We sell drives, motors and cables online to small machine builders, who fit them themselves. We need an AC servo motor with a holding brake for machine axes, some of them vertical.

1. It gives 750 W at 3000 rpm (2.39 N m), peaks of 7.16 N m, and runs up to 6000 rpm, from our 200 V three-phase drives.
2. It fits the usual 80 mm square mounting: pilot 70 h7, 3 mm high; four M5 screws with washers on a 90 mm circle, put in from the motor's side; shaft 19 h6, standing out 35 mm, with a 6 mm key and an M5 thread in its end.
3. The shaft bears 392 N sideways at its middle and 147 N endways. Bearings last 20,000 hours at 3000 rpm.
4. With all power off, the shaft holds the rated torque and rocks by no more than 2 degrees in all. 24 V DC releases it.
5. It reports absolute position in at least a million steps a turn, and counts turns on a 3.6 V battery while the machine is off.
6. It works in air up to 40 °C, in oil mist and water jets, to IP65.
7. It reaches no more than 165 mm behind the mounting face, is no more than 110 mm tall without its cables, and weighs no more than 3.5 kg. Cables need no room behind it.
8. Two short leads end in our plugs: 6 ways for power and brake, 9 ways for position.
9. Leads get tugged in unpacking and fitting. A 100 N pull on either must not reach an electrical joint, and a damaged power lead must be replaceable without opening the sealed motor.
10. We need 30,000 a year, as a mid-priced product. The maker is an electric-motor works. Dies and moulds pay at this volume, but it has no machine for lining windings, so handwork there is dear.

---

**What sets the size**

The 80 mm square fixes the outside, and the M5 screws take its corners. I recess the corners so that 5.24 mm stays free round each screw's axis, for a washer of 5 mm radius. A round stator of 75 mm fits between them and leaves 2.55 mm of frame at the flats. The length then has to hold winding, brake, bearing and encoder.

**Torque from a 40 mm stack**

Ferrite magnets would give less than half the field of neodymium ones, and so less than half the torque in this space. I choose ten NdFeB arcs on a 34 mm core, under a 0.3 mm stainless sleeve. The sleeve is 40 mm outside and the stator bore 41, so the air gap is 0.5 mm.

Four coils of 48 turns make 192 turns a phase. At an estimated 0.93 T, torque per ampere of crest current is 3 × 0.933 × 192 × 0.93 × 0.040 m × 0.0205 m = 0.41 N m. The rated torque needs 5.8 A crest (4.1 A rms), and the peak about 17.4 A.

A one-piece stator would leave slot mouths of about 1.7 mm, too tight for winding 0.75 mm wire well. Twelve separate teeth can be wound in the open, and lock into a ring by rib and groove. The price is handling: each side of a coil has a liner of 0.25 mm polyester film, with three creases, 72 creases a motor.

**Getting the heat out**

A phase has 22.4 m of wire, about 1.23 ohm hot, so the loss is 3 × 4.1² × 1.23 = 62 W. Mineral-filled epoxy round the coils leads it to the frame. I estimate 105 °C at the frame and 130 °C at the hottest turn, for a class F winding. That counts the copper alone: iron loss and the brake's 10 W have to be added before release. The polyester film bears only about 130 °C, so the slots need a class F lining.

A cast frame would need draft: one degree over its 107 mm is 1.9 mm a side to turn away. Extruded 6063 has none, and brings the screw ports at tapping size. The frame is shrunk on with 0.1 mm. Aluminium outgrows steel by 0.00086 mm per degree on 75 mm, so the grip lasts to about 135 °C. Resin in four pockets of the bore keys the winding as well.

**Which bearing holds the shaft**

Bearing centres lie 105.8 mm apart, and the side load acts 30.7 mm ahead of the front one. The rear bearing carries 392 × 30.7 / 105.8 = 114 N, the front one 506 N. A 6204 in front lasts (12,700 / 506)³ million turns, about 88,000 hours.

Locating the shaft in front is common. But the frame would then outgrow the shaft by about 0.12 mm between that bearing and the code disc, and widen a 0.3 mm optical gap by as much. So the rear 6202 locates: the brake's pilot clamps its outer ring against a picked shim, and a circlip holds the inner ring. A 90 N wave washer pushes the sliding front bearing rearward. With 147 N of thrust added, the rear bearing sees 237 N endways, an equivalent load of about 455 N, and lasts (7650 / 455)³ million turns, about 26,000 hours.

The C45 shaft is bent most under the front bearing, where it is 20 mm thick: 392 N × 30.7 mm / 785 mm³ = 15 MPa. Even trebled for notches, and with the peak torque's 5 MPa of shear, that stays far below the 250 MPa or so that C45 bears in reversed bending.

**A brake inside the frame**

A permanent-magnet brake is compact, but its coil must cancel a magnet, so polarity matters and the current has an upper limit. Springs with a plain electromagnet release in either polarity. Behind the rear bearing the brake would need a housing and a seal of its own. I put it ahead of that bearing, in the frame's 73 mm bore.

Six springs of 34.2 N press an armature on a phenolic friction disc, and the disc on an end plate. Torque is 2 faces × 0.4 × 205 N × 0.025 m = 4.1 N m. The disc slides on a hexagonal hub. Its play allows 0.35 degree each way and the armature's notches 0.18, so the shaft rocks by 1.1 degrees in all.

The coil has 1080 turns. At 120 °C and 21.6 V it makes about 300 ampere-turns, which I estimate to pull 380 N across the 0.2 mm gap. Graded spacers set that gap.

**Reading a million steps beside a magnet**

A magnetic scale would sit next to the brake's stray field. A 50 mm glass disc with 2048 lines doesn't mind it, and needs each line divided by 512. A small ring magnet on the same hub serves the turn counter, whose sensors, not drawn, run on the battery while the machine is off. Lamp and sensor face each other through the disc, and a steel cup covers the board.

**Leads that survive unpacking**

Three phases, earth and two brake cores fill the 6-way plug, so one 9 mm cable carries them. It leaves forward from a cap on the frame. The encoder's 8 mm cable leaves upward and forward from a sloping seat on the rear cover, so nothing needs room behind.

Under the power cap, a steel bar squeezes the jacket to 7.5 mm in a moulded bed. Five cores end in a plug on a small terminal board, to which the motor's own leads are soldered. Soldering the cable straight to those leads would save the board, but then a torn cable means repair at the works. Held by the clamp's screws alone, the board would lie loose over the frame's window whenever a cable is changed. Two countersunk M2 screws of its own, under the bed, keep it down. Earth has its own screw on the frame, and is the only core with slack. The thin cable has a crimped 9.6 mm ferrule under an 8.6 mm hole.

O-rings of 1.5 mm FKM cord seal both ends of the frame, squeezed by 19%. Gaskets are squeezed by a fifth, set by moulded stops. An FKM lip seal closes the shaft, its open side toward the machine.

**Making 30,000 a year**

Both brackets are die cast in A380 and turned at seats and pilots. The frame is sawn from extrusion, bored in one chucking, tapped and anodised. Laminations are blanked from 0.5 mm M400-50A. The shaft is turned and ground, the brake hub sintered, and armature and end plate blanked and ground flat. Cover, caps and insulators are moulded in PBT-GF30, with draft; the openings of cover and power cap lean 3 degrees where the mould shuts on itself.

**Order of assembly and service**

Teeth are lined, wound and joined in a ring. The frame goes over them at 150 °C, and the winding is potted. The rotor is built on the shaft, then come brake, rear bearing and rear bracket. The stator is lowered over the rotor, and front bearing and front bracket follow. The encoder is aligned last, before cover and caps. To change the power cable, one removes the cap, the clamp and the earth screw, and pulls the plug.

**Check against the brief**

1. Torque: to be tested, as it rests on the estimated field. Speed: to be tested. At 6000 rpm the winding makes about 210 V, so the drive must weaken the field; the buyer has still to say whether his drives do, or the winding needs fewer turns.
2. Mounting: met, with pilot 70 × 3 mm, four 6 mm holes on the 90 mm circle, shaft 19 × 35 mm, 6 mm key and M5 thread.
3. Shaft load: met. Bearing life: 26,000 hours by fatigue; grease life at this heat is to be tested.
4. Holding: met at 4.1 N m, and down to a friction factor of 0.24. Rocking: met at 1.1 degrees. Release: to be tested.
5. Position steps and turn count: to be tested.
6. IP65 and heat at 40 °C: to be tested. At 105 °C the frame is too hot to touch: a label on top of it warns of that, and the instructions, not yet written, must tell machine builders to keep it out of reach. On so hot a frame an NBR grommet may harden in time, so the power cable's is of FKM, like the O-rings and the shaft's seal. The encoder cable's seal, on the cooler rear cover, is still of NBR; whether it hardens there is to be tested.
7. Length 149 mm, height 96.5 mm, mass 3.1 kg, nothing behind: met.
8. Plugs: 6 and 9 ways, as asked; their make and pinning are assumed until the buyer confirms them.
9. Pull of 100 N: to be tested. Power lead: missed in part. Frame and brackets stay closed, and the terminal board stays screwed down over the frame's window, but the three M3 holes of clamp and earth then open into the brake's room. At the clamp the wall is only 4.3 mm thick, too thin for blind threads, so glued-in studs with nuts must replace the three screws, and the board needs a gasket. The encoder's lead is plugged in before its cover goes on, so changing it opens the encoder.
10. Cost: not costed. Little handwork in the windings: missed. Creasing the liners by hand is the weak spot, as 72 creases a motor make 2.16 million a year. The moulded insulators must reach along the teeth's flanks and replace the liners; what their thicker walls cost in copper, and whether resin alone then parts the phases, has to be worked out.

One thin place remains: only 0.9 mm of frame stands between each power cap screw and the port or void beside it. If it cracks or strips in a tightening trial, the screws must move inward.

**Hand-made liners**

The model that follows still has the liners, and not the longer insulators asked for under 10. That holds up the yearly 30,000, but not trial motors.

design.py (build123d, millimetres) builds the pieces and their assembly, and ends with product, the parts list, where each made piece names the folder of its shop programs. Its other words: bodies: what moves as one, the first standing still; joins: how the copies of a body hold; joints: a tree, each at 0 in the pose drawn; after: joints that move first; flexible: thin and springy; stops: copies that meet at the end of a range; springs: their two ends; cables: drawn only; order: each copy with the way it comes from, and how far; show: about six seconds of the product at work; stands: false if it is held, hung or bolted down; mounted: what a wall, door or bench holds; part_of: the larger machine; in_place: wound, tied or threaded where it sits; yearly: how many are made in a year; spec: the ratings, loads, sizes and flows of such a product; drives: what moves each axis; tools: tool points with their payload. Part 1 of 3:

FILE: design.py
"""AC servo motor, 750 W, 80 mm flange, with spring-applied holding brake and optical absolute encoder.

Round pieces are built along z, which runs from the mounting face to the rear, with y up.
Sizes whose names end in _Z are stations along that axis.
"""
import math

from build123d import *


# Mounting face: 80 mm servo flange, pilot 70 h7, four holes on a circle of 90
SIDE = 80
FLANGE_T = 9
FLANGE_R = 7
FLANGE_EDGE = 0.5
PILOT_D = 70
PILOT_H = 3
BOLT_CIRCLE = 90
BOLT_HOLE = 6
EDGE_BREAK = 0.3  # on the mouths of these holes, and round the flange's back
CAST_DRAFT = 2
CORE_DRAFT = 3
CAST_R = 0.8
MOULD_DRAFT = 1
SHUT_DRAFT = 3  # at the edges of openings, where the mould's halves shut on each other
LEAD_IN = 0.5

# Body section: two lobes at each corner, and between them a recess for an M5 mounting bolt on its ISO 7089 washer
LOBE_AT = (21.5, 35)
LOBE_R = 5
RECESS_R = 5.5
FRAME_END_Z = 116
FLUTES = 9  # fine grooves in each band along the sides
FLUTE_FIRST = 12.5
FLUTE_PITCH = 1
FLUTE_W = 0.8
FLUTE_DEEP = 0.08
LABEL = (12, 0.2)  # the hot-surface warning, between the bands on top: radius to its corners, and thickness
LABEL_Z = 30

# Bracket screws, M4, in a pinwheel
TIE_D = 4
TIE_LONG = 16
TIE_HOLE = 4.5
TIE_THREAD = 13
PORT_D = 3.3  # extruded at the tap's core size
VOID_D = PORT_D  # no larger, as the power cap's screws stand beside them
WASHER = (4.3, 9, 0.8)
NOTCH_W = 9.8
NOTCH_DEEP = 5.3

# Small screws, M3
M3 = 3
M3_HOLE = 3.4
M3_CLOSE = 3.2
M3_DRILL = 2.5
DRILL_PAST = 1.5
STOP_D = 4.8  # bosses that pass through a gasket and limit its squeeze to a fifth
STOP_PLAY = 0.2
SPRING_WASHER = (3.1, 6.2, 0.8)  # DIN 127

# Spigots and their O-rings
SPIGOT_PLAY = 0.03
FRONT_SPIGOT_H = 5
REAR_BORE = 73
CORD = 1.5
CORD_GROOVE_W = 2
CORD_GROOVE_DEEP = 1.2
CORD_LAND = 1.3
FRONT_RING_D = 72
REAR_RING_D = 70

# Shaft end: 19 h6, key 6 x 6 to DIN 6885, end thread M5
SHAFT_D = 19
SHAFT_OUT = 35
TIP_CHAMFER = 0.8
KEY_W = 6
KEY_LONG = 22
KEY_GRIP = 0.02
KEYWAY_DEEP = 3.5
KEY_TURN = -34
END_THREAD = 5
END_THREAD_DEEP = 10
END_DRILL = 4.2
END_DRILL_DEEP = 14
END_MOUTH = 7.5

# Oil seal
SEAL_D = 40
SEAL_W = 6
SEAL_LIP_HOLE = 36
SEAL_MARKS = 6
SEAL_MARK_TURN = 50

# Bearings 6204 and 6202. The rear one, beside the encoder, is clamped and locates the rotor.
# The front one slides, and a wave washer pushes it rearward, so that no thrust can bring the code disc nearer to its mask.
FRONT_BEARING = (20, 47, 14)
REAR_BEARING = (15, 35, 11)
BEARING_GRIP = 0.01  # shaft seats k5
SEAT_PLAY = 0.01  # housing seats H6
FRONT_SEAT_D = FRONT_BEARING[1] + SEAT_PLAY
REAR_SEAT_D = REAR_BEARING[1] + SEAT_PLAY
BEARING_NIP = 0.03  # the brake's pilot meets the rear outer ring this much before the brake seats
BEARING_SHIM = (25, 35, 0.5)  # DIN 988, behind that ring; picked in steps of 0.05 to suit the bearing's width, for a nip of 0.02 to 0.07
SEAT_UNDERCUT = (0.4, 1.1)  # depth, width; it lets the shim lie flat on the shoulder
RING_RELIEF_D = 30  # shoulder and pilot bear on the outer ring only
WAVE = (39.2, 46.6, 0.6, 2.2)  # bore, outside, sheet, working height
WAVE_Z = 4
FRONT_BEARING_Z = WAVE_Z + WAVE[3]
COLLAR_Z = FRONT_BEARING_Z + FRONT_BEARING[2]
REAR_BEARING_Z = 113.5
CLIP_Z = REAR_BEARING_Z + REAR_BEARING[2]
SHOULDER_Z = CLIP_Z + BEARING_SHIM[2]
SHAFT_CLIP = (14.3, 1.1, 1)  # DIN 471: groove diameter, groove width, thickness
CLIP_LAND = 1.5
CLIP_ROOM = 1.2  # behind the shoulder

# Inside of the front bracket
FRONT_BOSS_D = 53.5
FRONT_BOSS_Z = COLLAR_Z
FRONT_POCKET_D = 68.5
FRONT_POCKET_Z = 3
RIB_T = 2.5
FRONT_RIBS = 8
RELIEF_D = 5.5
RELIEF_DEEP = 5

# Stator: 12 segments that lock by rib and groove
SLOTS = 12
SHEET = 0.5
STACK = 40
STACK_Z = 28.5
SHEETS = round(STACK / SHEET)
STACK_END_Z = STACK_Z + STACK
STATOR_D = 75
STATOR_SEAT = STATOR_D - 0.1  # the frame is shrunk on, closes the segments, and grips them up to 135 C
STATOR_BORE = 41
YOKE_Y = 32.5
TOOTH_W = 6.6
SHOE_W = 9
SHOE_Y = 21.1
NECK_Y = SHOE_Y + (SHOE_W - TOOTH_W) / 2
ROOT_R = 0.5
LOCK_AT = 35.6
LOCK_R = 0.7
LOCK_PLAY = 0.03
PEG_AT = (3.3, 34.4)
PEG_HOLE = 1.6
PEG_D = 1.5
PEG_LONG = 2

# Tooth insulation and coils
LINER_T = 0.25
LINER_R = ROOT_R - LINER_T
LINER_CUFF = 2  # it laps this far over each insulator
LINER_PLAY = 0.05  # between its flap and the middle of the slot
FLAP_Y = 21.6
SADDLE_H = 3
SADDLE_R = SADDLE_H - LINER_CUFF
CHEEK_T = 1.2
INNER_CHEEK = (10.4, 6)  # width, height
OUTER_CHEEK = (16.4, 10.5)  # it holds the connection ring 3 clear of the end turns
FOOT = (10, 35.7, 1.5)  # width, where it ends, height
COIL_BORE_W = TOOTH_W + 2 * LINER_T
COIL_PLAY = 0.15
COIL_PARTING = 0.35  # from a coil to the middle of its slot
WIRE_D = 0.75
TAIL_CIRCLE = 52
TAIL_PROUD = 1

# Connection ring
BOARD_T = 1.6
RING_Z = STACK_END_Z + OUTER_CHEEK[1]
RING_D = 71
RING_BORE = 41.6
TAIL_HOLE = 1
PHASE_PADS = [(-7.5, 31), (-2.5, 31), (2.5, 31)]  # U, V, W
PHASE_HOLE = 1.3
PHASE_JOINTS = (12.4, 2.4, 0.7, 1.2)  # the room of their soldered joints: length, width, and height over and under the ring
CORE_GAUGE, BRAKE_GAUGE, SIGNAL_GAUGE = 1.6, 1.2, 0.8  # the leads, over their insulation

# Resin round the winding, and the keys that it forms in the frame
RESIN_BORE = STATOR_BORE + 0.2
RESIN_COVER = 1.5  # over the connection ring
RESIN_FRONT = (7.5, 11)  # ahead of the stack: behind the bearing's boss, and round it
RESIN_STEP = (55.5, 62)  # the diameters between which it rises
RESIN_KEY = (16, 6, 1.5)  # the cutter's diameter and width, and the depth
RESIN_KEY_TURN = 72
RESIN_KEY_Z = 20

# Rotor: 10 surface magnets
POLES = 10
CORE_SEAT = 23
KNURL_GRIP = 0.05  # the seat is knurled
CORE_D = 34
CORE_RIB = (1.4, 0.8)
CORE_HOLES = (5, 28.5, 2.2)  # count, circle, size
MAGNET_ARC = 30
MAGNET_LEAD = 0.4
GLUE = 0.05
SLEEVE_D = 40
SLEEVE_T = 0.3
MAGNET_D = SLEEVE_D - 2 * SLEEVE_T - 2 * GLUE
BALANCE_T = 3
BALANCE_D = 38.8
COLLAR_D = 26
NECK_D = 22
HUB_SEAT = 20
HUB_GRIP = 0.03

# Brake
BRAKE_D = 71
BRAKE_SEAT_Z = 111.5
BODY_LONG = 15.5
BODY_BORE = 22  # the armature's too, so that it covers the whole inner pole
BODY_PILOT = REAR_BEARING_Z - BRAKE_SEAT_Z + BEARING_NIP
PILOT_RELIEF = 0.8
COIL_GROOVE = (38, 56, 12)  # inside, outside, depth
POTTING = 0.5
AIR_GAP = 0.2  # set within 0.02 by graded spacers; the hot brake lets go up to 0.32
ARMATURE_T = 3.8
DISC_T = 4
DISC_D = 56
DISC_RELIEF = (44, 0.3)  # only the rim rubs
PLATE_T = 2.8
PLATE_BORE = 32
BRAKE_CIRCLE = 63
SPACER_TURN = 30
SPACER_D = 5.5
SPACER_PLAY = 0.2
SPRING_SPREAD = 20  # a spring stands this many degrees to each side of a spacer
SPRING_POCKET = (5, 12)
SPRING_D = 4.6
SPRING_WIRE = 0.8
SPRING_COILS = 8
SPRING_FREE = 15.8
SPRING_LONG = SPRING_POCKET[1] + AIR_GAP
HUB_AF = 25
HUB_CORNER = 1
HUB_LONG = 8
HUB_PLAY = 0.08  # with the armature's, half a degree each way
HUB_CLEAR = 0.6  # ahead of the armature
WAY_W = 21  # the cable way along the top of the brake, and the frame's window over it
WAY_Y = 29
LEAD_SLOT = (14, 6)
BRAKE_LEAD = (5, 30.5, 4.5)  # off the middle, height of its end, behind the pole face
BODY_Z = BRAKE_SEAT_Z - BODY_LONG
ARMATURE_Z = BODY_Z - AIR_GAP - ARMATURE_T
DISC_Z = ARMATURE_Z - DISC_T
PLATE_Z = DISC_Z - PLATE_T
HUB_Z = ARMATURE_Z - HUB_CLEAR - HUB_LONG

# Rear bracket
REAR_T = 7
REAR_Z = FRAME_END_Z + REAR_T
WEB_T = 4
REAR_POCKET_D = 67.5
REAR_BOSS_D = 41
REAR_BOSS_Z = 128.5
REAR_HOLE = 22
POST_CIRCLE = 57
POST_BOSS_D = 7
POST_SCREW = 2.5
POST_DRILL = 2.05
POST_THREAD = 5.5
SPOT_FACE_D = 6  # for the heads of the brake's screws

# Encoder
NOSE_D = 12
NOSE_Z = 128.5
SHIM = (8, 14, 0.5)  # DIN 988, picked in steps of 0.1 to set the gap between disc and mask to 0.3
CARRIER_Z = NOSE_Z + SHIM[2]
DISC_SEAT = 8
SHAFT_END_Z = 133.5
NOSE_THREAD_DEEP = 6
NOSE_MOUTH = 4
CARRIER_FLANGE = (20, 2)
CARRIER_D = 12
CARRIER_LONG = 6.5
CARRIER_SOCKET = 5
CODE_D = 50
CODE_T = 1
CODE_PLAY = 0.3  # room in its bore to centre the tracks
CODE_Z = CARRIER_Z + CARRIER_FLANGE[1]
TRACK_R = 23.3
COUNT_MAGNET = (20, 2.5)
BASE_D = 63
BASE_T = 2
BASE_PLAY = 0.2
BASE_H = 12
BASE_WALL = (53, 1.6, 9.5)  # bore, thickness, height
BASE_HOLE = 2.7
POST_GATE = 10.5  # room for a socket spanner
LAMP_D = 4.6
LAMP_H = 5
LAMP_LEADS = (30, 1.27)
LAMP_GATE = 8
LAMP_HOLE = 0.8
BOARD_Z = REAR_Z + BASE_H
BOARD_D = 65
BOARD_BORE = 14
BOARD_HOLE = 3.1  # room to shift the board until its mask lies on the tracks
SENSOR = (5, 6, 2)
MASK = (3.5, 4.5, 0.7)
SOCKET = (12, 5, 4.2)
SOCKET_Y = 21
SIGNALS = 7
SIGNAL_PITCH = 1.25
STANDOFF_AF = 5
STANDOFF_STUD = 6
POST = (BASE_H - BASE_T, 6)  # height, and depth of the thread
STANDOFF = (6, 4.5)
SHIELD_D = 67
SHIELD_T = 0.5
SHIELD_H = 14
SHIELD_R = 1.5
SHIELD_GATE = (14, 6, 1.6)  # width, height, and what is left of the skirt above it
SHIELD_HOLE = 2.9
SHIELD_Z = BOARD_Z + BOARD_T + STANDOFF[0]

# Encoder cover, and the turret on top of it
BODY_END_Z = 149
GASKET_T = 1
GASKET_GAP = 0.8
COVER_Z = REAR_Z + GASKET_GAP
COVER_LONG = BODY_END_Z - COVER_Z
COVER_INSET = 0.7
COVER_WALL = 2.2
COVER_EDGE = 1
COVER_SCREW_AT = (33.5, 20.5)
COVER_BORE = 6
COVER_FLOOR = 4
LOBE_WALL = 1.6
GASKET_BORE = 66.6
TURRET_W = 30
TURRET_FRONT = 44  # height of the seat's front edge
TURRET_BACK = 47.5
SEAT_SLOPE = 25
BACK_SLOPE = 30
SEAT_LONG = 19
WELL = (11.6, 13.4)
BACK_POCKET = (11.6, 7.4, 7.6)  # width, height, depth
SIDE_POCKET = (5.2, 20.5)  # width, depth
SEAT_T = 4.4
LID_T = 2.4
LID_SCREW_X = 10.3
LID_ROW = 9.3
LID_SCREW = 2.5
INSERT = (3.5, 4)
LID_HOLE = 2.8
THIN_CABLE = 8
LID_PLAY = 0.6
COLLAR = (10.5, 4)  # the seal's collar round the cable
COLLAR_GRIP = 0.5
FERRULE = (THIN_CABLE, 9.6, 2)

# Power cable cap
CAP_Z = 78
CAP_W = 46
CAP_LONG = 41
CAP_H = 15.3
CAP_SHOULDER = 7
CAP_TOP_W = 38.6
CAP_TOP_LONG = 29.5
CAP_WALL = 2
CAP_EDGE = 0.6
CAP_ROUNDS = (1, 0.8)  # its inside corners, ahead of the cross wall and behind it
CAP_SCREW = (17.5, 15)
CAP_RECESS = (14, 8.2)
CAP_BOSS_D = 8
CAP_THREAD = 4.6  # blind, so that no water gets in by it
CAP_RIB = (35, 1.6)  # place and thickness
CAP_GASKET_T = 1.5  # under both caps
CAP_GASKET_GAP = 1.2
THICK_CABLE = 9
CABLE_H = 5.3
ARCH_W = 10
GROMMET = (14, 4.5)
GROMMET_SQUEEZE = 0.3
SOCKET_WALL = 1.5
WINDOW = (94, 110.5)
WINDOW_R = 3.5

# Under the cap: cable clamp, terminal board, socket and earth screw
# Places are across the frame's top, and rearward from the cap's front.
CLAMP = (23.2, 7.5)
CLAMP_Y = 12.2
CLAMP_SCREW_X = 7.6
CLAMP_GAP = 7.5  # what it leaves of the cable's 9
CLAMP_SLOT = THICK_CABLE + 0.2
CLAMP_T = 1.5
BED_H = CAP_GASKET_GAP + CABLE_H + CLAMP_GAP / 2 - BOARD_T
TERMINAL_Y = (CLAMP_Y - CLAMP[1] / 2, 33.6)
TERMINAL_PITCH = 5
TERMINAL_SCREW = (2, 5, 3.8, 1.2)  # countersunk, under the clamp's bed: thread, length, and the head's width and height
TERMINAL_SCREW_X = 3
TERMINAL_HOLE = 2.2
PHASE_EYES = [(TERMINAL_PITCH * k, 19.5) for k in (1, 0, -1)]  # U, V, W
PHASE_PINS = [(x, 23) for x, y in PHASE_EYES]
BRAKE_EYES = [(side * 8.5, 30) for side in (1, -1)]
BRAKE_PINS = [(side * TERMINAL_PITCH / 2, 30.5) for side in (1, -1)]  # 7.9 from the nearest phase
BRAKE_HOLE = 0.9
PIN = (1, 1.2)  # a contact, and its hole in the board
POWER_SOCKET = (14, 11.5, 6, 1)  # width, length, height, wall
POWER_SOCKET_Y = 21
PLUG_H = 6.4
EARTH_AT = (-16, 24)
EARTH_REACH = 5.5
EARTH_BARREL = (3.2, 6.5)
LUG_T = 0.8
GASKET_PLAY = 0.4
GASKET_BAY = (39, 20.5)  # the wide part of its opening: width, and where it begins

UP = (Align.CENTER, Align.CENTER, Align.MIN)
DOWN = (Align.CENTER, Align.CENTER, Align.MAX)
ABOVE = (Align.CENTER, Align.MIN)
RIGHT = (Align.MIN, Align.CENTER)


def tan(degrees):
    return math.tan(math.radians(degrees))


def polar(radius, degrees):
    return radius * math.cos(math.radians(degrees)), radius * math.sin(math.radians(degrees))


def turned(point, degrees):
    c, s = polar(1, degrees)
    return point[0] * c - point[1] * s, point[0] * s + point[1] * c


def pinwheel(point):
    return [turned(point, 90 * k) for k in range(4)]


TIE_SPOTS = pinwheel((-LOBE_AT[0], LOBE_AT[1]))
SPARE_SPOTS = pinwheel(LOBE_AT)
BOLT_SPOTS = pinwheel(polar(BOLT_CIRCLE / 2, 45))
COVER_SPOTS = pinwheel(COVER_SCREW_AT[::-1])
SPACER_SPOTS = [polar(BRAKE_CIRCLE / 2, SPACER_TURN + 120 * k) for k in range(3)]
SPRING_SPOTS = [turned(spot, side * SPRING_SPREAD) for spot in SPACER_SPOTS for side in (-1, 1)]
POST_SPOTS = [polar(POST_CIRCLE / 2, 120 * k) for k in range(3)]
RESIN_KEY_SPOTS = pinwheel(polar((STATOR_SEAT - RESIN_KEY[0]) / 2 + RESIN_KEY[2], RESIN_KEY_TURN))
CLAMP_SPOTS = [(side * CLAMP_SCREW_X, CLAMP_Y) for side in (-1, 1)]
TERMINAL_SPOTS = [(side * TERMINAL_SCREW_X, CLAMP_Y) for side in (-1, 1)]
TAIL_SPOTS = [polar(TAIL_CIRCLE / 2, 90 + side * 90 / SLOTS) for side in (-1, 1)]
LAMP_SPOTS = [(-LAMP_LEADS[0], side * LAMP_LEADS[1]) for side in (-1, 1)]
SEAT = Plane((0, TURRET_FRONT, 0), x_dir=(-1, 0, 0), z_dir=(0, *polar(1, -SEAT_SLOPE)))  # the turret's sloping face, in the cover


def half_section(*points):
    """A face through (radius, z) points, to be revolved about z."""
    with BuildSketch(Plane.XZ) as section:
        with BuildLine():
            Polyline(*points, close=True)
        make_face()
    return section.sketch


def body_section(inset=0):
    """The square with recessed corners that frame, rear bracket and cover share."""
    half, recess = SIDE / 2 - inset, LOBE_AT[0] + LOBE_R - inset
    with BuildSketch() as section:
        Rectangle(2 * half, 2 * recess)
        Rectangle(2 * recess, 2 * half)
        fillet([v for v in section.vertices() if abs(abs(v.X) - abs(v.Y)) < 0.01], RECESS_R + inset)
        fillet([v for v in section.vertices() if max(abs(v.X), abs(v.Y)) > half - 0.01], LOBE_R - inset)
    return section.sketch


def drafted_body(inset, long, draft):
    """The body's section from z = 0 to long, narrowing by its draft."""
    with BuildPart() as body:
        loft([body_section(inset), Pos(0, 0, long) * body_section(inset + long * tan(draft))], ruled=True)
    return body.part


def notches():
    """Four slots that open outward round the heads of the bracket screws."""
    with BuildSketch() as slots:
        for k, spot in enumerate(TIE_SPOTS):
            with Locations(Location(spot, 90 * k)):
                Circle(NOTCH_W / 2)
                Rectangle(NOTCH_W, NOTCH_W, align=ABOVE)
    return slots.sketch


def cord_groove(radius, tip, way):
    """A spigot's outline from its tip, at z = tip, past its O-ring groove; way is the sign of z toward its root."""
    first, floor = tip + way * CORD_LAND, radius - CORD_GROOVE_DEEP
    second = first + way * CORD_GROOVE_W
    return [(radius - LEAD_IN, tip), (radius, tip + way * LEAD_IN), (radius, first), (floor, first), (floor, second), (radius, second)]


def tapped(d, deep, drill, drilled):
    """A blind tapped hole from z = 0 toward +z, with the drill's point."""
    return half_section((0, 0), (d / 2, 0), (d / 2, deep), (drill / 2, deep), (drill / 2, drilled), (0, drilled + drill / 2 / tan(70)))


# ---------------------------------------------------------------- housing


def sunk_edges(pocket):
    """All edges of a pocket but those of its mouth."""
    return pocket.edges() - pocket.edges().group_by(Axis.Z)[-1]


def front_pocket():
    """The ribbed room between the front bracket's bearing boss and its spigot."""
    lean = tan(CORE_DRAFT)
    tip = FLANGE_T + FRONT_SPIGOT_H
    with BuildPart() as pocket:
        revolve(half_section((FRONT_BOSS_D / 2, FRONT_BOSS_Z), (FRONT_BOSS_D / 2 + (FRONT_BOSS_Z - FRONT_POCKET_Z) * tan(CAST_DRAFT), FRONT_POCKET_Z),
                             (FRONT_POCKET_D / 2 - (tip - FRONT_POCKET_Z) * lean, FRONT_POCKET_Z), (FRONT_POCKET_D / 2 + (FRONT_BOSS_Z - tip) * lean, FRONT_BOSS_Z)), Axis.Z)
        with BuildSketch(Plane.XY.offset(FRONT_POCKET_Z)):
            with PolarLocations(FRONT_BOSS_D / 2 - 1, FRONT_RIBS):
                Rectangle(10, RIB_T + 2 * (tip - 2 - FRONT_POCKET_Z) * lean, align=RIGHT)
        extrude(amount=tip - 2 - FRONT_POCKET_Z, taper=CORE_DRAFT, mode=Mode.SUBTRACT)
        fillet(sunk_edges(pocket), CAST_R)
    return pocket.part


def front_bore():
    """Seal seat, the wave washer's shoulder and bearing seat, front to rear."""
    seal, seat, lip, floor = SEAL_D / 2, FRONT_SEAT_D / 2, SEAL_LIP_HOLE / 2, SEAL_W - PILOT_H
    return [(seal + 0.3, -PILOT_H), (seal, 0.8 - PILOT_H), (seal, floor), (lip, floor), (lip, WAVE_Z), (seat, WAVE_Z), (seat, FRONT_BOSS_Z - LEAD_IN), (seat + LEAD_IN, FRONT_BOSS_Z)]


def flange(stock):
    """The notched square plate, with that much stock on both faces; a cast bevel runs all round the mounting face."""
    with BuildPart() as plate:
        with BuildSketch(Plane.XY.offset(FLANGE_T + stock)):
            RectangleRounded(SIDE, SIDE, FLANGE_R)
        extrude(amount=-FLANGE_T - 2 * stock, taper=CAST_DRAFT)
        extrude(Plane.XY.offset(NOTCH_DEEP) * notches(), amount=-NOTCH_DEEP - 1, taper=-CORE_DRAFT, mode=Mode.SUBTRACT)
        chamfer(plate.faces().sort_by(Axis.Z)[0].edges(), FLANGE_EDGE + stock)
    return plate.part


def make_front_bracket():
    spigot, tip = (STATOR_SEAT - SPIGOT_PLAY) / 2, FLANGE_T + FRONT_SPIGOT_H
    with BuildPart() as bracket:
        add(flange(0))
        chamfer(bracket.faces().sort_by(Axis.Z)[-1].edges(), EDGE_BREAK)
        revolve(half_section((0, -PILOT_H), (PILOT_D / 2 - 0.3, -PILOT_H), (PILOT_D / 2, 0.3 - PILOT_H), (PILOT_D / 2, 0), (0, 0)), Axis.Z)
        revolve(half_section((0, FLANGE_T), (0, FRONT_BOSS_Z), (FRONT_BOSS_D / 2 + 2, FRONT_BOSS_Z), (FRONT_BOSS_D / 2 + 2, tip), *cord_groove(spigot, tip, -1), (spigot, FLANGE_T)), Axis.Z)  # boss and spigot
        add(front_pocket(), mode=Mode.SUBTRACT)
        revolve(half_section((0, -PILOT_H), *front_bore(), (0, FRONT_BOSS_Z)), Axis.Z, mode=Mode.SUBTRACT)
        with Locations(*BOLT_SPOTS):
            Cylinder(BOLT_HOLE / 2, FLANGE_T, align=UP, mode=Mode.SUBTRACT)
        chamfer(bracket.edges(Select.LAST).filter_by(GeomType.CIRCLE), EDGE_BREAK)
        with Locations(*TIE_SPOTS):
            Cylinder(TIE_HOLE / 2, FLANGE_T, align=UP, mode=Mode.SUBTRACT)
        with BuildSketch(Plane.XY.offset(FLANGE_T)):
            with Locations(*SPARE_SPOTS):
                Circle(RELIEF_D / 2)  # cored out under the frame's lobes
        extrude(amount=-RELIEF_DEEP, taper=CORE_DRAFT + 1, mode=Mode.SUBTRACT)
    return bracket.part


def frame_section():
    """The extruded outline, with two bands of fine grooves on each side."""
    with BuildSketch() as section:
        add(body_section())
        with Locations(*[(x * SIDE / 2, y * (FLUTE_FIRST + FLUTE_PITCH * k)) for x in (-1, 1) for y in (-1, 1) for k in range(FLUTES)]):
            Polygon((FLUTE_DEEP, 0), (0, FLUTE_W / 2), (-FLUTE_DEEP, 0), (0, -FLUTE_W / 2), align=None, mode=Mode.SUBTRACT)
    return section.sketch


def frame_bore():
    """Stator seat, shoulder and brake room, measured from the frame's front end."""
    long, shoulder = FRAME_END_Z - FLANGE_T, STACK_END_Z - FLANGE_T
    seat, room = STATOR_SEAT / 2, REAR_BORE / 2
    return [(seat + 0.4, 0), (seat, 1), (seat, shoulder), (room, shoulder), (room, long - 1), (room + 0.4, long)]


def make_frame():
    long = FRAME_END_Z - FLANGE_T
    top = Plane((0, SIDE / 2, -FLANGE_T), x_dir=(-1, 0, 0), z_dir=(0, 1, 0))
    with BuildPart() as frame:
        extrude(frame_section(), amount=long)
        revolve(half_section((0, 0), *frame_bore(), (0, long)), Axis.Z, mode=Mode.SUBTRACT)
        with Locations(*TIE_SPOTS):
            Cylinder(PORT_D / 2, long, align=UP, mode=Mode.SUBTRACT)
            with Locations((0, 0, 0), (0, 0, long - TIE_THREAD)):
                Cylinder(TIE_D / 2, TIE_THREAD, align=UP, mode=Mode.SUBTRACT)
        with Locations(*SPARE_SPOTS):
            Cylinder(VOID_D / 2, long, align=UP, mode=Mode.SUBTRACT)  # voids that even out the walls
        with Locations(*[(*spot, RESIN_KEY_Z - FLANGE_T) for spot in RESIN_KEY_SPOTS]):
            Cylinder(RESIN_KEY[0] / 2, RESIN_KEY[1], align=UP, mode=Mode.SUBTRACT)  # keyways for the stator's resin
        with BuildSketch(top):
            with Locations((0, sum(WINDOW) / 2)):
                RectangleRounded(WAY_W, WINDOW[1] - WINDOW[0], WINDOW_R)  # the leads' window
            with Locations(*[(x, CAP_Z + y) for x, y in (*CLAMP_SPOTS, EARTH_AT)]):
                Circle(M3 / 2)  # for the cable clamp and the earth screw, inside the gasket
            with Locations(*[(x, CAP_Z + y) for x, y in TERMINAL_SPOTS]):
                Circle(TERMINAL_SCREW[0] / 2)  # for the terminal board's own screws
        extrude(amount=-12, mode=Mode.SUBTRACT)
        with Locations(top):
            with Locations(*[Location((side * CAP_SCREW[0], CAP_Z + CAP_SCREW[1], 0), (180, 0, 0)) for side in (-1, 1)]):
                add(blind_hole(CAP_THREAD), mode=Mode.SUBTRACT)
    return frame.part


def rear_pocket():
    """The room in the back of the rear bracket, between ribs and screw bosses."""
    floor, lean = BRAKE_SEAT_Z + WEB_T - FRAME_END_Z, tan(CORE_DRAFT)
    deep = REAR_T + 1 - floor
    with BuildPart() as pocket:
        revolve(half_section((REAR_BOSS_D / 2 + 1, floor), (REAR_POCKET_D / 2, floor), (REAR_POCKET_D / 2 + deep * lean, floor + deep), (REAR_BOSS_D / 2 + 1 - deep * lean, floor + deep)), Axis.Z)
        for spot in POST_SPOTS:
            with BuildSketch(Plane.XY.offset(floor)):
                with Locations(Location(spot, math.degrees(math.atan2(spot[1], spot[0])))):
                    Circle(POST_BOSS_D / 2 + deep * lean)
                    Rectangle(POST_BOSS_D, POST_BOSS_D + 2 * deep * lean, align=RIGHT)
            extrude(amount=deep, taper=CORE_DRAFT, mode=Mode.SUBTRACT)
            with BuildSketch(Plane.XY.offset(floor)):
                with Locations(Location(spot, 180 + math.degrees(math.atan2(spot[1], spot[0])))):
                    Rectangle(13, RIB_T + 2 * deep * lean, align=RIGHT)
            extrude(amount=deep - 3, taper=CORE_DRAFT, mode=Mode.SUBTRACT)
        fillet(sunk_edges(pocket), CAST_R)
    return pocket.part


def rear_bore():
    """Bearing seat, shoulder, room for the circlip and shaft passage, measured from the frame's end."""
    seat, relief, front, floor = REAR_SEAT_D / 2, RING_RELIEF_D / 2, BRAKE_SEAT_Z - FRAME_END_Z, SHOULDER_Z - FRAME_END_Z
    return [(seat + LEAD_IN, front), (seat, front + LEAD_IN), (seat, floor), (relief, floor), (relief, floor + CLIP_ROOM), (REAR_HOLE / 2, floor + CLIP_ROOM), (REAR_HOLE / 2, REAR_BOSS_Z - FRAME_END_Z)]


def make_rear_bracket():
    spigot, front, end = (REAR_BORE - SPIGOT_PLAY) / 2, BRAKE_SEAT_Z - FRAME_END_Z, REAR_BOSS_Z - FRAME_END_Z
    with BuildPart() as bracket:
        add(drafted_body(0, REAR_T, CAST_DRAFT))
        revolve(half_section((0, front), *cord_groove(spigot, front, 1), (spigot, 0), (0, 0)), Axis.Z)  # spigot
        revolve(half_section((0, REAR_T), (REAR_BOSS_D / 2, REAR_T), (REAR_BOSS_D / 2, end - LEAD_IN), (REAR_BOSS_D / 2 - LEAD_IN, end), (0, end)), Axis.Z)  # the encoder's pilot
        add(rear_pocket(), mode=Mode.SUBTRACT)
        revolve(half_section((0, front), *rear_bore(), (0, end)), Axis.Z, mode=Mode.SUBTRACT)
        with Locations((0, 0, SHOULDER_Z - FRAME_END_Z)):
            Cylinder(REAR_SEAT_D / 2 + SEAT_UNDERCUT[0], SEAT_UNDERCUT[1], align=DOWN, mode=Mode.SUBTRACT)
        with Locations(*TIE_SPOTS):
            Cylinder(TIE_HOLE / 2, REAR_T, align=UP, mode=Mode.SUBTRACT)
        with Locations(*COVER_SPOTS):
            Cylinder(M3 / 2, REAR_T, align=UP, mode=Mode.SUBTRACT)
        with Locations(*[(*spot, front) for spot in SPACER_SPOTS]):
            Cylinder(M3_HOLE / 2, WEB_T, align=UP, mode=Mode.SUBTRACT)
            with Locations((0, 0, WEB_T)):
                Cylinder(SPOT_FACE_D / 2, end, align=UP, mode=Mode.SUBTRACT)
        with Locations(*[Location((*spot, REAR_T), (180, 0, 0)) for spot in POST_SPOTS]):
            add(blind_hole(POST_THREAD, POST_SCREW, POST_DRILL), mode=Mode.SUBTRACT)
    return bracket.part


def blind_hole(deep, d=M3, drill=M3_DRILL):
    with BuildPart() as hole:
        revolve(tapped(d, deep, drill, deep + DRILL_PAST), Axis.Z)
    return hole.part


# ---------------------------------------------------------------- cover, caps and their seals


def cover_room():
    """The cover's hollow, which leaves a wall round each notch and screw."""
    with BuildPart() as room:
        add(drafted_body(COVER_INSET + COVER_WALL, COVER_LONG - COVER_WALL, MOULD_DRAFT))
        for k in range(4):
            for spot, radius in ((TIE_SPOTS[k], NOTCH_W / 2), (COVER_SPOTS[k], COVER_BORE / 2)):
                with BuildSketch():
                    with Locations(Location(spot, 90 * k)):
                        Circle(radius + LOBE_WALL)
                        Rectangle(2 * (radius + LOBE_WALL), 8, align=ABOVE)
                extrude(amount=COVER_LONG, taper=-MOULD_DRAFT, mode=Mode.SUBTRACT)
        fillet(room.edges().group_by(Axis.Z)[-1], COVER_WALL / 4)
    return room.part


def turret_well():
    """The cable's well, which goes straight down from the turret's seat into the cover."""
    with BuildPart() as well:
        with BuildSketch(Plane((0, SIDE / 2 - 5, 0), x_dir=(-1, 0, 0), z_dir=(0, 1, 0))):
            with Locations((0, COVER_WALL)):
                RectangleRounded(*WELL, 1.5, align=ABOVE)
        extrude(amount=20, taper=-MOULD_DRAFT / 2)
    return well.part


def turret_pockets():
    """The turret is cored out from the rear: behind the well, and on each side of it under the seat."""
    floor = SIDE / 2 - COVER_INSET
    with BuildPart() as pockets:
        with BuildSketch(Plane.XY.offset(COVER_LONG)):
            with Locations(*[(side * LID_SCREW_X, floor) for side in (-1, 1)]):
                RectangleRounded(SIDE_POCKET[0], BACK_POCKET[1], 1, align=ABOVE)
        extrude(amount=-SIDE_POCKET[1], taper=MOULD_DRAFT)
        split(bisect_by=SEAT.offset(-SEAT_T), keep=Keep.BOTTOM)
        with BuildSketch(Plane.XY.offset(COVER_LONG)):
            with Locations((0, floor)):
                RectangleRounded(*BACK_POCKET[:2], 1, align=ABOVE)
        extrude(amount=-BACK_POCKET[2], taper=MOULD_DRAFT)
    return pockets.part


def cover_reliefs():
    """Room for the heads of the rear bracket's screws, open to the sides."""
    with BuildPart() as reliefs:
        extrude(notches(), amount=NOTCH_DEEP - 0.5, taper=SHUT_DRAFT)
    return reliefs.part


def cover_moulding():
    run, rise = polar(SEAT_LONG, SEAT_SLOPE)
    with BuildPart() as cover:
        add(drafted_body(COVER_INSET, COVER_LONG, MOULD_DRAFT))
        fillet(cover.edges().group_by(Axis.Z)[-1], COVER_EDGE)
        with BuildPart(mode=Mode.PRIVATE) as turret:
            with BuildSketch(Plane.YZ):
                Polygon((SIDE / 2 - 3, 0), (TURRET_FRONT, 0), (TURRET_FRONT + rise, run), (TURRET_BACK, COVER_LONG), (SIDE / 2 - 3, COVER_LONG), align=None)
            extrude(amount=TURRET_W, both=True)
            with BuildSketch():
                Rectangle(TURRET_W, 2 * SIDE)
            extrude(amount=COVER_LONG, taper=MOULD_DRAFT, mode=Mode.INTERSECT)
        add(turret.part)
        add(cover_room(), mode=Mode.SUBTRACT)
        add(turret_well(), mode=Mode.SUBTRACT)
        add(turret_pockets(), mode=Mode.SUBTRACT)
        add(cover_reliefs(), mode=Mode.SUBTRACT)
        with BuildSketch(Plane.XY.offset(COVER_FLOOR)):
            with Locations(*COVER_SPOTS):
                Circle(COVER_BORE / 2)  # counterbores
        extrude(amount=COVER_LONG, taper=-MOULD_DRAFT / 2, mode=Mode.SUBTRACT)
        with BuildSketch(Plane.XY.offset(NOTCH_DEEP + LOBE_WALL)):
            with Locations(*pinwheel((-COVER_SCREW_AT[1], COVER_SCREW_AT[0]))):
                Circle(COVER_BORE / 2)  # the other four lobes are cored out
        extrude(amount=COVER_LONG, taper=-MOULD_DRAFT / 2, mode=Mode.SUBTRACT)
        with Locations(*[(*spot, -GASKET_GAP) for spot in COVER_SPOTS]):
            Cylinder(STOP_D / 2, GASKET_GAP, align=UP)
            Cylinder(M3_CLOSE / 2, GASKET_GAP + COVER_FLOOR, align=UP, mode=Mode.SUBTRACT)
    return cover.part


def make_encoder_cover():
    with BuildPart() as cover:
        add(cover_moulding())
        with Locations(SEAT):
            with Locations(*[(side * LID_SCREW_X, LID_ROW) for side in (-1, 1)]):
                Cylinder(INSERT[0] / 2, SEAT_T + 0.5, align=DOWN, mode=Mode.SUBTRACT)  # for the inserts
    return cover.part


def make_cover_gasket():
    with BuildPart() as gasket:
        with BuildSketch():
            add(body_section(COVER_INSET))
            add(notches(), mode=Mode.SUBTRACT)
            Circle(GASKET_BORE / 2, mode=Mode.SUBTRACT)
            with Locations(*COVER_SPOTS):
                Circle((STOP_D + STOP_PLAY) / 2, mode=Mode.SUBTRACT)
        extrude(amount=GASKET_T)
    return gasket.part


def lid_holes(cable, screw):
    with BuildSketch() as holes:
        with Locations((0, LID_ROW)):
            Circle(cable / 2)
            with Locations((-LID_SCREW_X, 0), (LID_SCREW_X, 0)):
                Circle(screw / 2)
    return holes.sketch


def make_encoder_cap():
    """A wedge on the turret: its front stands upright, and its back carries on the turret's rear slope."""
    front, top, back = CAP_GASKET_GAP * tan(SEAT_SLOPE), LID_T, SEAT_LONG - CAP_GASKET_GAP / tan(SEAT_SLOPE + BACK_SLOPE)
    with BuildPart() as cap:
        with BuildSketch(Plane.YZ):
            Polygon((front, 0), (back, 0), (back - top / tan(SEAT_SLOPE + BACK_SLOPE), top), (front + top * tan(SEAT_SLOPE), top), align=None)
        extrude(amount=TURRET_W, both=True)
        with BuildSketch():
            Rectangle(TURRET_W - 0.3, 3 * SEAT_LONG)
        extrude(amount=top, taper=2 * MOULD_DRAFT, mode=Mode.INTERSECT)
        fillet(cap.edges().group_by(Axis.Z)[-1], 0.4)
        with Locations(*[(side * LID_SCREW_X, LID_ROW) for side in (-1, 1)]):
            Cylinder(STOP_D / 2, CAP_GASKET_GAP, align=DOWN)
        extrude(lid_holes(THIN_CABLE + LID_PLAY, LID_HOLE), amount=top, both=True, mode=Mode.SUBTRACT)
    return cap.part


def make_encoder_seal():
    """The cap's gasket and, in one with it, the collar that is stretched over the cable."""
    with BuildPart() as seal:
        with BuildSketch():
            with Locations((0, SEAT_LONG / 2 - 0.1)):
                RectangleRounded(TURRET_W - 0.6, SEAT_LONG - 1, 0.5)
        extrude(amount=CAP_GASKET_T)
        with Locations((0, LID_ROW)):
            Cylinder(COLLAR[0] / 2, COLLAR[1], align=DOWN)
        extrude(lid_holes(THIN_CABLE - COLLAR_GRIP, STOP_D + STOP_PLAY), amount=COLLAR[1], both=True, mode=Mode.SUBTRACT)
    return seal.part


def cap_body(inset):
    """The power cap's hipped outside, or with an inset its hollow, before their edges are rounded."""
    lean = CAP_SHOULDER * tan(MOULD_DRAFT)
    half, top, rise = CAP_W / 2 - inset, CAP_H - inset, CAP_H - CAP_SHOULDER
    side, back = (CAP_W - CAP_TOP_W) / 2 / rise, (CAP_LONG - CAP_TOP_LONG) / rise
    side_knee = CAP_SHOULDER - inset * (math.hypot(1, side) - 1) / side
    back_knee = CAP_SHOULDER - inset * (math.hypot(1, back) - 1) / back
    end = CAP_LONG - inset
    with BuildPart() as body:
        with BuildSketch(Plane.XZ):
            right = [(half, 0), (half - lean, side_knee), (half - lean - side * (top - side_knee), top)]
            Polygon(*right, *[(-x, z) for x, z in right[::-1]], align=None)
        extrude(amount=-CAP_LONG)
        with BuildSketch(Plane.YZ):
            Polygon((inset, 0), (end, 0), (end - lean, back_knee), (end - lean - back * (top - back_knee), top), (inset + top * tan(MOULD_DRAFT), top), align=None)
        extrude(amount=CAP_W, both=True, mode=Mode.INTERSECT)
    return body.part


def arch(width, draft=MOULD_DRAFT):
    """A round-topped opening about the power cable, whose sides lean out toward the cap's rim."""
    x, rise = polar(width / 2, draft)
    high = CABLE_H + rise
    foot = x + high * tan(draft)
    with BuildSketch() as opening:
        with BuildLine():
            Polyline((-x, high), (-foot, 0), (foot, 0), (x, high))
            ThreePointArc((x, high), (0, CABLE_H + width / 2), (-x, high))
        make_face()
    return opening.sketch


def cap_room():
    """The power cap's hollow, less screw bosses, the grommet's socket and a cross wall."""
    socket_end = CAP_WALL + GROMMET[1]
    with BuildPart() as room:
        add(cap_body(CAP_WALL))
        with BuildSketch(Plane.XY.offset(CAP_SHOULDER - CAP_WALL)):
            with Locations(*[(side * (CAP_RECESS[0] - CAP_WALL + 8), CAP_SCREW[1]) for side in (-1, 1)]):
                RectangleRounded(16, CAP_RECESS[1] + 2 * CAP_WALL, 2)
        extrude(amount=CAP_H, taper=-MOULD_DRAFT, mode=Mode.SUBTRACT)
        with BuildSketch():
            with Locations(*[(side * (CAP_SCREW[0] + 4), CAP_SCREW[1]) for side in (-1, 1)]):
                SlotCenterToCenter(8, CAP_BOSS_D)
        extrude(amount=CAP_SHOULDER, taper=-MOULD_DRAFT, mode=Mode.SUBTRACT)
        with BuildSketch():
            RectangleRounded(GROMMET[0] + 2.4, 2 * (socket_end + SOCKET_WALL), 1)
            with Locations((0, CAP_RIB[0])):
                Rectangle(CAP_W, CAP_RIB[1])  # presses the gasket on the frame, ahead of the rear bracket's seam
        extrude(amount=CAP_H, taper=-MOULD_DRAFT, mode=Mode.SUBTRACT)
        ahead, behind = room.solids().sort_by(Axis.Y)
        corners = [[e for e in hollow.edges() if e.center().Z > 0.1 and not e.is_interior] for hollow in (ahead, behind)]
        for edges, radius in zip(corners, CAP_ROUNDS):
            fillet(edges, radius)
        extrude(Plane.XZ * arch(ARCH_W, SHUT_DRAFT), amount=-(socket_end + 3))
        with BuildPart(mode=Mode.PRIVATE) as socket:
            extrude(Plane.XZ * arch(GROMMET[0] - 2 * GROMMET_SQUEEZE), amount=-CAP_LONG)
            with BuildSketch():
                with Locations((0, CAP_WALL + GROMMET[1] / 2)):
                    Rectangle(CAP_W, GROMMET[1])
            extrude(amount=CAP_H, taper=MOULD_DRAFT, mode=Mode.INTERSECT)
        add(socket.part)
    return room.part


def make_power_cap():
    """Built upright on its rim, with y toward the rear."""
    with BuildPart() as cap:
        add(cap_body(0))
        fillet([e for e in cap.edges() if e.center().Z > 0.1], CAP_EDGE)
        add(cap_room(), mode=Mode.SUBTRACT)
        with BuildSketch(Plane.XY.offset(CAP_SHOULDER)):
            with Locations(*[(side * (CAP_RECESS[0] + 8), CAP_SCREW[1]) for side in (-1, 1)]):
                RectangleRounded(16, CAP_RECESS[1], 0.8)
        extrude(amount=CAP_H, taper=-MOULD_DRAFT, mode=Mode.SUBTRACT)
        with Locations(*[(side * CAP_SCREW[0], CAP_SCREW[1], -CAP_GASKET_GAP) for side in (-1, 1)]):
            Cylinder(STOP_D / 2, CAP_GASKET_GAP, align=UP)
            Cylinder(M3_CLOSE / 2, CAP_GASKET_GAP + CAP_SHOULDER, align=UP, mode=Mode.SUBTRACT)
    return cap.part


def make_cap_gasket():
    with BuildPart() as gasket:
        with BuildSketch():
            RectangleRounded(CAP_W, CAP_LONG, 1, align=ABOVE)
            for wide, start in ((CLAMP[0] + 2 * GASKET_PLAY, TERMINAL_Y[0] - GASKET_PLAY), GASKET_BAY):
                with Locations((0, start)):
                    RectangleRounded(wide, TERMINAL_Y[1] + GASKET_PLAY - start, 1, align=ABOVE, mode=Mode.SUBTRACT)  # round the terminal board and the earth screw
            with Locations(*[(side * CAP_SCREW[0], CAP_SCREW[1]) for side in (-1, 1)]):
                Circle((STOP_D + STOP_PLAY) / 2, mode=Mode.SUBTRACT)
        extrude(amount=CAP_GASKET_T)
    return gasket.part


def make_power_grommet():
    """The cap squeezes it round the cable and down on the gasket."""
    with BuildPart() as grommet:
        with BuildSketch():
            add(arch(GROMMET[0]))
            with Locations((0, CABLE_H)):
                Circle(THICK_CABLE / 2, mode=Mode.SUBTRACT)
        extrude(amount=GROMMET[1])
    return grommet.part


def clamp_holes():
    with BuildSketch() as holes:
        with Locations(*CLAMP_SPOTS):
            Circle(M3_HOLE / 2)
    return holes.sketch


def make_clamp_bed():
    """Cradles the jacket; its two posts stop the bar."""
    with BuildPart() as bed:
        with BuildSketch():
            with Locations((0, CLAMP_Y)):
                RectangleRounded(*CLAMP, 1)
        extrude(amount=BED_H, taper=MOULD_DRAFT)
        with BuildSketch(Plane.XZ):
            middle = BED_H - CLAMP_GAP + CLAMP_SLOT / 2
            with Locations((0, middle)):
                Circle(CLAMP_SLOT / 2)
                Rectangle(CLAMP_SLOT, BED_H, align=ABOVE)
        extrude(amount=-CAP_LONG, mode=Mode.SUBTRACT)
        extrude(clamp_holes(), amount=BED_H, taper=MOULD_DRAFT / 2, mode=Mode.SUBTRACT)
    return bed.part


def make_clamp_bar():
    """Two screws draw it down on the jacket, which it then holds against pull, push and twist."""
    with BuildPart() as bar:
        with BuildSketch():
            with Locations((0, CLAMP_Y)):
                RectangleRounded(*CLAMP, 1)
            add(clamp_holes(), mode=Mode.SUBTRACT)
        extrude(amount=CLAMP_T)
    return bar.part


def make_terminal_board():
    """Lies over the frame's window. The leads of stator and brake are drawn up through its eyes, soldered from above and cut off."""
    with BuildPart() as board:
        with BuildSketch():
            with Locations((0, TERMINAL_Y[0])):
                RectangleRounded(CLAMP[0], TERMINAL_Y[1] - TERMINAL_Y[0], 1, align=ABOVE)
            add(clamp_holes(), mode=Mode.SUBTRACT)
            for spots, hole in ((PHASE_EYES, PHASE_HOLE), (BRAKE_EYES, BRAKE_HOLE), (PHASE_PINS + BRAKE_PINS, PIN[1]), (TERMINAL_SPOTS, TERMINAL_HOLE)):
                with Locations(*spots):
                    Circle(hole / 2, mode=Mode.SUBTRACT)
        extrude(amount=BOARD_T)
        sink = TERMINAL_SCREW[3] - (TERMINAL_HOLE - TERMINAL_SCREW[0]) / 2
        with Locations(*[(*spot, BOARD_T) for spot in TERMINAL_SPOTS]):
            Cone(TERMINAL_HOLE / 2, TERMINAL_HOLE / 2 + sink, sink, align=DOWN, mode=Mode.SUBTRACT)
    return board.part


def plug_plan(play):
    """The outline that the power cable's plug and its socket share, with a key on one side."""
    wide, long, high, wall = POWER_SOCKET
    with BuildSketch() as plan:
        with Locations((0, POWER_SOCKET_Y)):
            Rectangle(wide - 2 * wall + play, long - wall + play / 2, align=ABOVE)
        with Locations(((wide - wall) / 2, POWER_SOCKET_Y + long / 2)):
            Rectangle(wall + play, 2 + play)
    return plan.sketch


def make_power_socket():
    """Five pins in a shroud that is open upward, and forward for the cores."""
    wide, long, high, wall = POWER_SOCKET
    with BuildPart() as socket:
        with Locations((0, POWER_SOCKET_Y + long / 2)):
            Box(wide, long, high, align=UP)
        extrude(Plane.XY.offset(wall) * plug_plan(0.1), amount=high, mode=Mode.SUBTRACT)
        with Locations(*[(*spot, -BOARD_T - TAIL_PROUD) for spot in PHASE_PINS + BRAKE_PINS]):
            Cylinder(PIN[0] / 2, BOARD_T + TAIL_PROUD + high - wall, align=UP)
    return socket.part


def make_socket_plug():
    """On the power cable's cores, which enter it from the front."""
    with BuildPart() as plug:
        extrude(plug_plan(0), amount=PLUG_H)
        with Locations(*PHASE_PINS, *BRAKE_PINS):
            Cylinder(PIN[0] / 2 - 0.01, PLUG_H - POWER_SOCKET[3], align=UP, mode=Mode.SUBTRACT)
    return plug.part


# ---------------------------------------------------------------- stator


def tooth_outline():
    """Shoe, neck and yoke of a segment, before bore and rim are cut."""
    edge = tan(180 / SLOTS)
    right = [(SHOE_W / 2, STATOR_BORE / 2 - 2), (SHOE_W / 2, SHOE_Y), (TOOTH_W / 2, NECK_Y), (TOOTH_W / 2, YOKE_Y), (YOKE_Y * edge, YOKE_Y), (SIDE / 2 * edge, SIDE / 2)]
    return [*right, *[(-x, y) for x, y in right[::-1]]]


def make_stator_lamination():
    """One T-shaped sheet of a segment, about the motor's axis."""
    with BuildPart() as lamination:
        with BuildSketch() as sheet:
            Polygon(*tooth_outline(), align=None)
            fillet([v for v in sheet.vertices() if abs(abs(v.X) - TOOTH_W / 2) < 0.01], ROOT_R)
            Circle(STATOR_D / 2, mode=Mode.INTERSECT)
            Circle(STATOR_BORE / 2, mode=Mode.SUBTRACT)
            with Locations(polar(LOCK_AT, 90 + 180 / SLOTS)):
                Circle(LOCK_R)  # rib
            with Locations(polar(LOCK_AT, 90 - 180 / SLOTS)):
                Circle(LOCK_R + LOCK_PLAY, mode=Mode.SUBTRACT)  # groove
            with Locations(PEG_AT, (-PEG_AT[0], PEG_AT[1])):
                Circle(PEG_HOLE / 2, mode=Mode.SUBTRACT)  # for the insulators' pegs
        extrude(amount=SHEET)
    return lamination.part


def liner_path():
    """The middle of the film: over the shoe, up the flank, under the yoke, and back along the middle of the slot."""
    flank, shoe, root = (TOOTH_W + LINER_T) / 2, NECK_Y + LINER_T / 2, YOKE_Y - LINER_T / 2
    flap = lambda y: y * tan(180 / SLOTS) - (LINER_PLAY + LINER_T / 2) / polar(1, 180 / SLOTS)[0]
    return [(flap(shoe) - LINER_T, shoe), (flank, shoe), (flank, root), (flap(root), root), (flap(FLAP_Y), FLAP_Y)]


def make_slot_liner():
    """Wraps one side of a coil all round. Its last flap is folded in after winding, and parts the phases."""
    with BuildPart() as liner:
        with BuildSketch():
            with BuildLine():
                FilletPolyline(*liner_path(), radius=LINER_R + LINER_T / 2)
            trace(line_width=LINER_T)
        extrude(amount=STACK / 2 + LINER_CUFF, both=True)
    return liner.part


def saddle_hollow():
    with BuildPart() as hollow:
        with BuildSketch():
            with Locations((0, (NECK_Y + YOKE_Y) / 2)):
                RectangleRounded(TOOTH_W - 2 * CHEEK_T, YOKE_Y - NECK_Y - CHEEK_T, 0.5)
        extrude(amount=SADDLE_H - CHEEK_T, taper=2 * MOULD_DRAFT)
    return hollow.part

def make_insulator():
    """Sits on the end of a tooth, inside the liners' cuffs: a saddle for the wire between two cheeks."""
    with BuildPart() as insulator:
        with BuildSketch(Plane.XZ.offset(CHEEK_T / 2 - NECK_Y)) as saddle:
            Rectangle(TOOTH_W, SADDLE_H, align=ABOVE)
            fillet(saddle.vertices().group_by(Axis.Y)[-1], SADDLE_R)
        extrude(amount=NECK_Y - YOKE_Y - CHEEK_T)
        for (wide, high), start in ((INNER_CHEEK, NECK_Y - CHEEK_T), (OUTER_CHEEK, YOKE_Y)):
            with BuildSketch():
                with Locations((0, start)):
                    RectangleRounded(wide, CHEEK_T, 0.4, align=ABOVE)
            extrude(amount=high, taper=MOULD_DRAFT / 2)
        with BuildSketch():
            with Locations((0, YOKE_Y + 0.3)):
                RectangleRounded(FOOT[0], FOOT[1] - YOKE_Y - 0.3, 0.5, align=ABOVE)
        extrude(amount=FOOT[2], taper=MOULD_DRAFT)
        add(saddle_hollow(), mode=Mode.SUBTRACT)
        with Locations(PEG_AT, (-PEG_AT[0], PEG_AT[1])):
            Cone(PEG_D / 2 - 0.1, PEG_D / 2, PEG_LONG, align=DOWN)
    return insulator.part


def make_coil():
    """48 turns of 0.75 mm wire, all twelve of one hand, deeper toward the yoke; both ends rise to the connection ring."""
    inner, outer = NECK_Y + LINER_T + COIL_PLAY, YOKE_Y - LINER_T - COIL_PLAY
    long = STACK + 2 * SADDLE_H
    with BuildPart() as coil:
        for y in (inner, outer):
            build = y * tan(180 / SLOTS) - COIL_PARTING - COIL_BORE_W / 2
            with BuildSketch(Plane.XZ.offset(-y)):
                RectangleRounded(COIL_BORE_W + 2 * build, long + 2 * build, SADDLE_R + build)
        loft(ruled=True)  # the turns as one solid
        with BuildSketch(Plane.XZ):
            RectangleRounded(COIL_BORE_W, long, SADDLE_R)
        extrude(amount=-SIDE / 2, mode=Mode.SUBTRACT)
        with Locations(*[(*spot, long / 2 + 0.5) for spot in TAIL_SPOTS]):
            Cylinder(WIRE_D / 2, OUTER_CHEEK[1] - SADDLE_H - 0.5 + BOARD_T + TAIL_PROUD, align=UP)
    return coil.part


def make_stator_potting():
    """Resin, cast under vacuum in the frame round a mandrel, about the stack's middle. It buries coils, cuffs and connection ring, and leads their heat to the frame."""
    half, bore, seat, room = STACK / 2, RESIN_BORE / 2, STATOR_SEAT / 2, REAR_BORE / 2
    low, high, end = -half - RESIN_FRONT[0], -half - RESIN_FRONT[1], half + OUTER_CHEEK[1] + BOARD_T + RESIN_COVER
    with BuildPart() as potting:
        revolve(half_section((bore, low), (RESIN_STEP[0] / 2, low), (RESIN_STEP[1] / 2, high), (seat, high), (seat, half), (room, half), (room, end), (bore, end)), Axis.Z)
        with BuildSketch(Plane.XY.offset(RESIN_KEY_Z - STACK_Z - half)):
            with Locations(*RESIN_KEY_SPOTS):
                Circle(RESIN_KEY[0] / 2)
            Circle(seat - 1, mode=Mode.SUBTRACT)
        extrude(amount=RESIN_KEY[1])
        with BuildSketch():
            Circle(SIDE / 2)
            RegularPolygon(NECK_Y, SLOTS, major_radius=False, rotation=180 / SLOTS, mode=Mode.SUBTRACT)
            with PolarLocations(0, SLOTS):
                Polygon(*tooth_outline(), align=None)
        extrude(amount=half, both=True, mode=Mode.SUBTRACT)
        with BuildSketch():
            RegularPolygon(YOKE_Y, SLOTS, major_radius=False, rotation=180 / SLOTS)
            RegularPolygon(NECK_Y, SLOTS, major_radius=False, rotation=180 / SLOTS, mode=Mode.SUBTRACT)
            with PolarLocations(math.hypot(*liner_path()[-1]), SLOTS, 180 / SLOTS):
                Rectangle(2, 2 * (LINER_T + LINER_PLAY), align=RIGHT)
        extrude(amount=half + LINER_CUFF, both=True, mode=Mode.SUBTRACT)
        with PolarLocations(0, SLOTS):
            add(make_coil(), mode=Mode.SUBTRACT)
            with Locations((0, 0, half), Location((0, 0, -half), (0, 180, 0))):
                add(make_insulator(), mode=Mode.SUBTRACT)
        with Locations((0, 0, half + OUTER_CHEEK[1])):
            add(ring(RING_BORE, RING_D, BOARD_T), mode=Mode.SUBTRACT)
        long, wide, over, under = PHASE_JOINTS
        with Locations((*PHASE_PADS[1], half + OUTER_CHEEK[1] - under)):
            Box(long, wide, under + BOARD_T + over, align=UP, mode=Mode.SUBTRACT)
        with Locations(*[(*spot, end) for spot in PHASE_PADS]):
            Cylinder(CORE_GAUGE / 2, RESIN_COVER, align=DOWN, mode=Mode.SUBTRACT)
    return potting.part


def make_connection_ring():
    """Joins the twelve coils in star."""
    with BuildPart() as ring:
        with BuildSketch():
            Circle(RING_D / 2)
            Circle(RING_BORE / 2, mode=Mode.SUBTRACT)
            with PolarLocations(0, SLOTS):
                with Locations(*TAIL_SPOTS):
                    Circle(TAIL_HOLE / 2, mode=Mode.SUBTRACT)
            with Locations(*PHASE_PADS):
                Circle(PHASE_HOLE / 2, mode=Mode.SUBTRACT)
        extrude(amount=BOARD_T)
    return ring.part


# ---------------------------------------------------------------- rotor


def shaft_steps():
    """Diameter, first and last station of each step, tip to tail."""
    sizes = [SHAFT_D, FRONT_BEARING[0] + BEARING_GRIP, COLLAR_D, CORE_SEAT + KNURL_GRIP, NECK_D, HUB_SEAT + HUB_GRIP, HUB_SEAT + HUB_GRIP - 0.6, REAR_BEARING[0] + BEARING_GRIP, NOSE_D, DISC_SEAT - 0.03]
    stations = [-SHAFT_OUT, SEAL_W - PILOT_H + 0.2, COLLAR_Z, STACK_Z - BALANCE_T, STACK_END_Z + BALANCE_T + 1, HUB_Z, HUB_Z + HUB_LONG + 1, REAR_BEARING_Z, CLIP_Z + SHAFT_CLIP[1] + CLIP_LAND, NOSE_Z, SHAFT_END_Z]
    return list(zip(sizes, stations, stations[1:]))


def shaft_outline(steps):
    """(radius, z) along steps (diameter, start, end, stock); each seat has a lead-in at the end that its part comes from."""
    points = []
    for d, start, end, stock in steps:
        lead, radius = stock + (TIP_CHAMFER if start == -SHAFT_OUT else 0.3), d / 2 + stock
        points += [(radius - lead, start), (radius, start + lead), (radius, end)] if start < COLLAR_Z else [(radius, start), (radius, end - lead), (radius - lead, end)]
    return [b for a, b in zip([(0, 0), *points], points) if math.dist(a, b) > 0.1]


def make_shaft():
    with BuildPart() as shaft:
        revolve(half_section((0, -SHAFT_OUT), *shaft_outline([(*step, 0) for step in shaft_steps()]), (0, SHAFT_END_Z)), Axis.Z)
        with BuildSketch(Plane.XY.offset(CLIP_Z)):
            Circle(COLLAR_D / 2)
            Circle(SHAFT_CLIP[0] / 2, mode=Mode.SUBTRACT)
        extrude(amount=SHAFT_CLIP[1], mode=Mode.SUBTRACT)  # circlip groove
        with BuildSketch(Plane((SHAFT_D / 2 - KEYWAY_DEEP, 0, -SHAFT_OUT), x_dir=(0, 0, 1), z_dir=(1, 0, 0))):
            SlotCenterToCenter(2 * KEY_LONG, KEY_W - KEY_GRIP)
        extrude(amount=KEY_W, mode=Mode.SUBTRACT)
        with Locations((0, 0, -SHAFT_OUT)):
            Cone(END_MOUTH / 2, 0, END_MOUTH / 2 / tan(30), align=UP, mode=Mode.SUBTRACT)
        revolve(Pos(0, 0, -SHAFT_OUT) * tapped(END_THREAD, END_THREAD_DEEP, END_DRILL, END_DRILL_DEEP), Axis.Z, mode=Mode.SUBTRACT)
        with Locations(Location((0, 0, SHAFT_END_Z), (180, 0, 0))):
            add(blind_hole(NOSE_THREAD_DEEP), mode=Mode.SUBTRACT)  # for the encoder's screw
            Cone(NOSE_MOUTH / 2, 0, NOSE_MOUTH / 2 / tan(30), align=UP, mode=Mode.SUBTRACT)
    return shaft.part


def make_key():
    """Square at the shaft's tip, and round at the keyway's end."""
    with BuildPart() as key:
        with BuildSketch(Plane.YZ):
            Rectangle(KEY_W, KEY_LONG, align=ABOVE)
            with Locations((0, KEY_LONG)):
                Circle(KEY_W / 2)
        extrude(amount=KEY_W)
        chamfer([edge for face in key.faces().filter_by(Axis.X) for edge in face.edges()], 0.3)
    return key.part


def make_rotor_lamination():
    """Ribs on its rim space the magnets."""
    with BuildPart() as lamination:
        with BuildSketch():
            Circle(CORE_D / 2)
            with PolarLocations(CORE_D / 2, POLES, 180 / POLES):
                RectangleRounded(2 * CORE_RIB[1], CORE_RIB[0], 0.3)
            Circle(CORE_SEAT / 2, mode=Mode.SUBTRACT)
            with PolarLocations(CORE_HOLES[1] / 2, CORE_HOLES[0]):
                Circle(CORE_HOLES[2] / 2, mode=Mode.SUBTRACT)
        extrude(amount=SHEET)
    return lamination.part
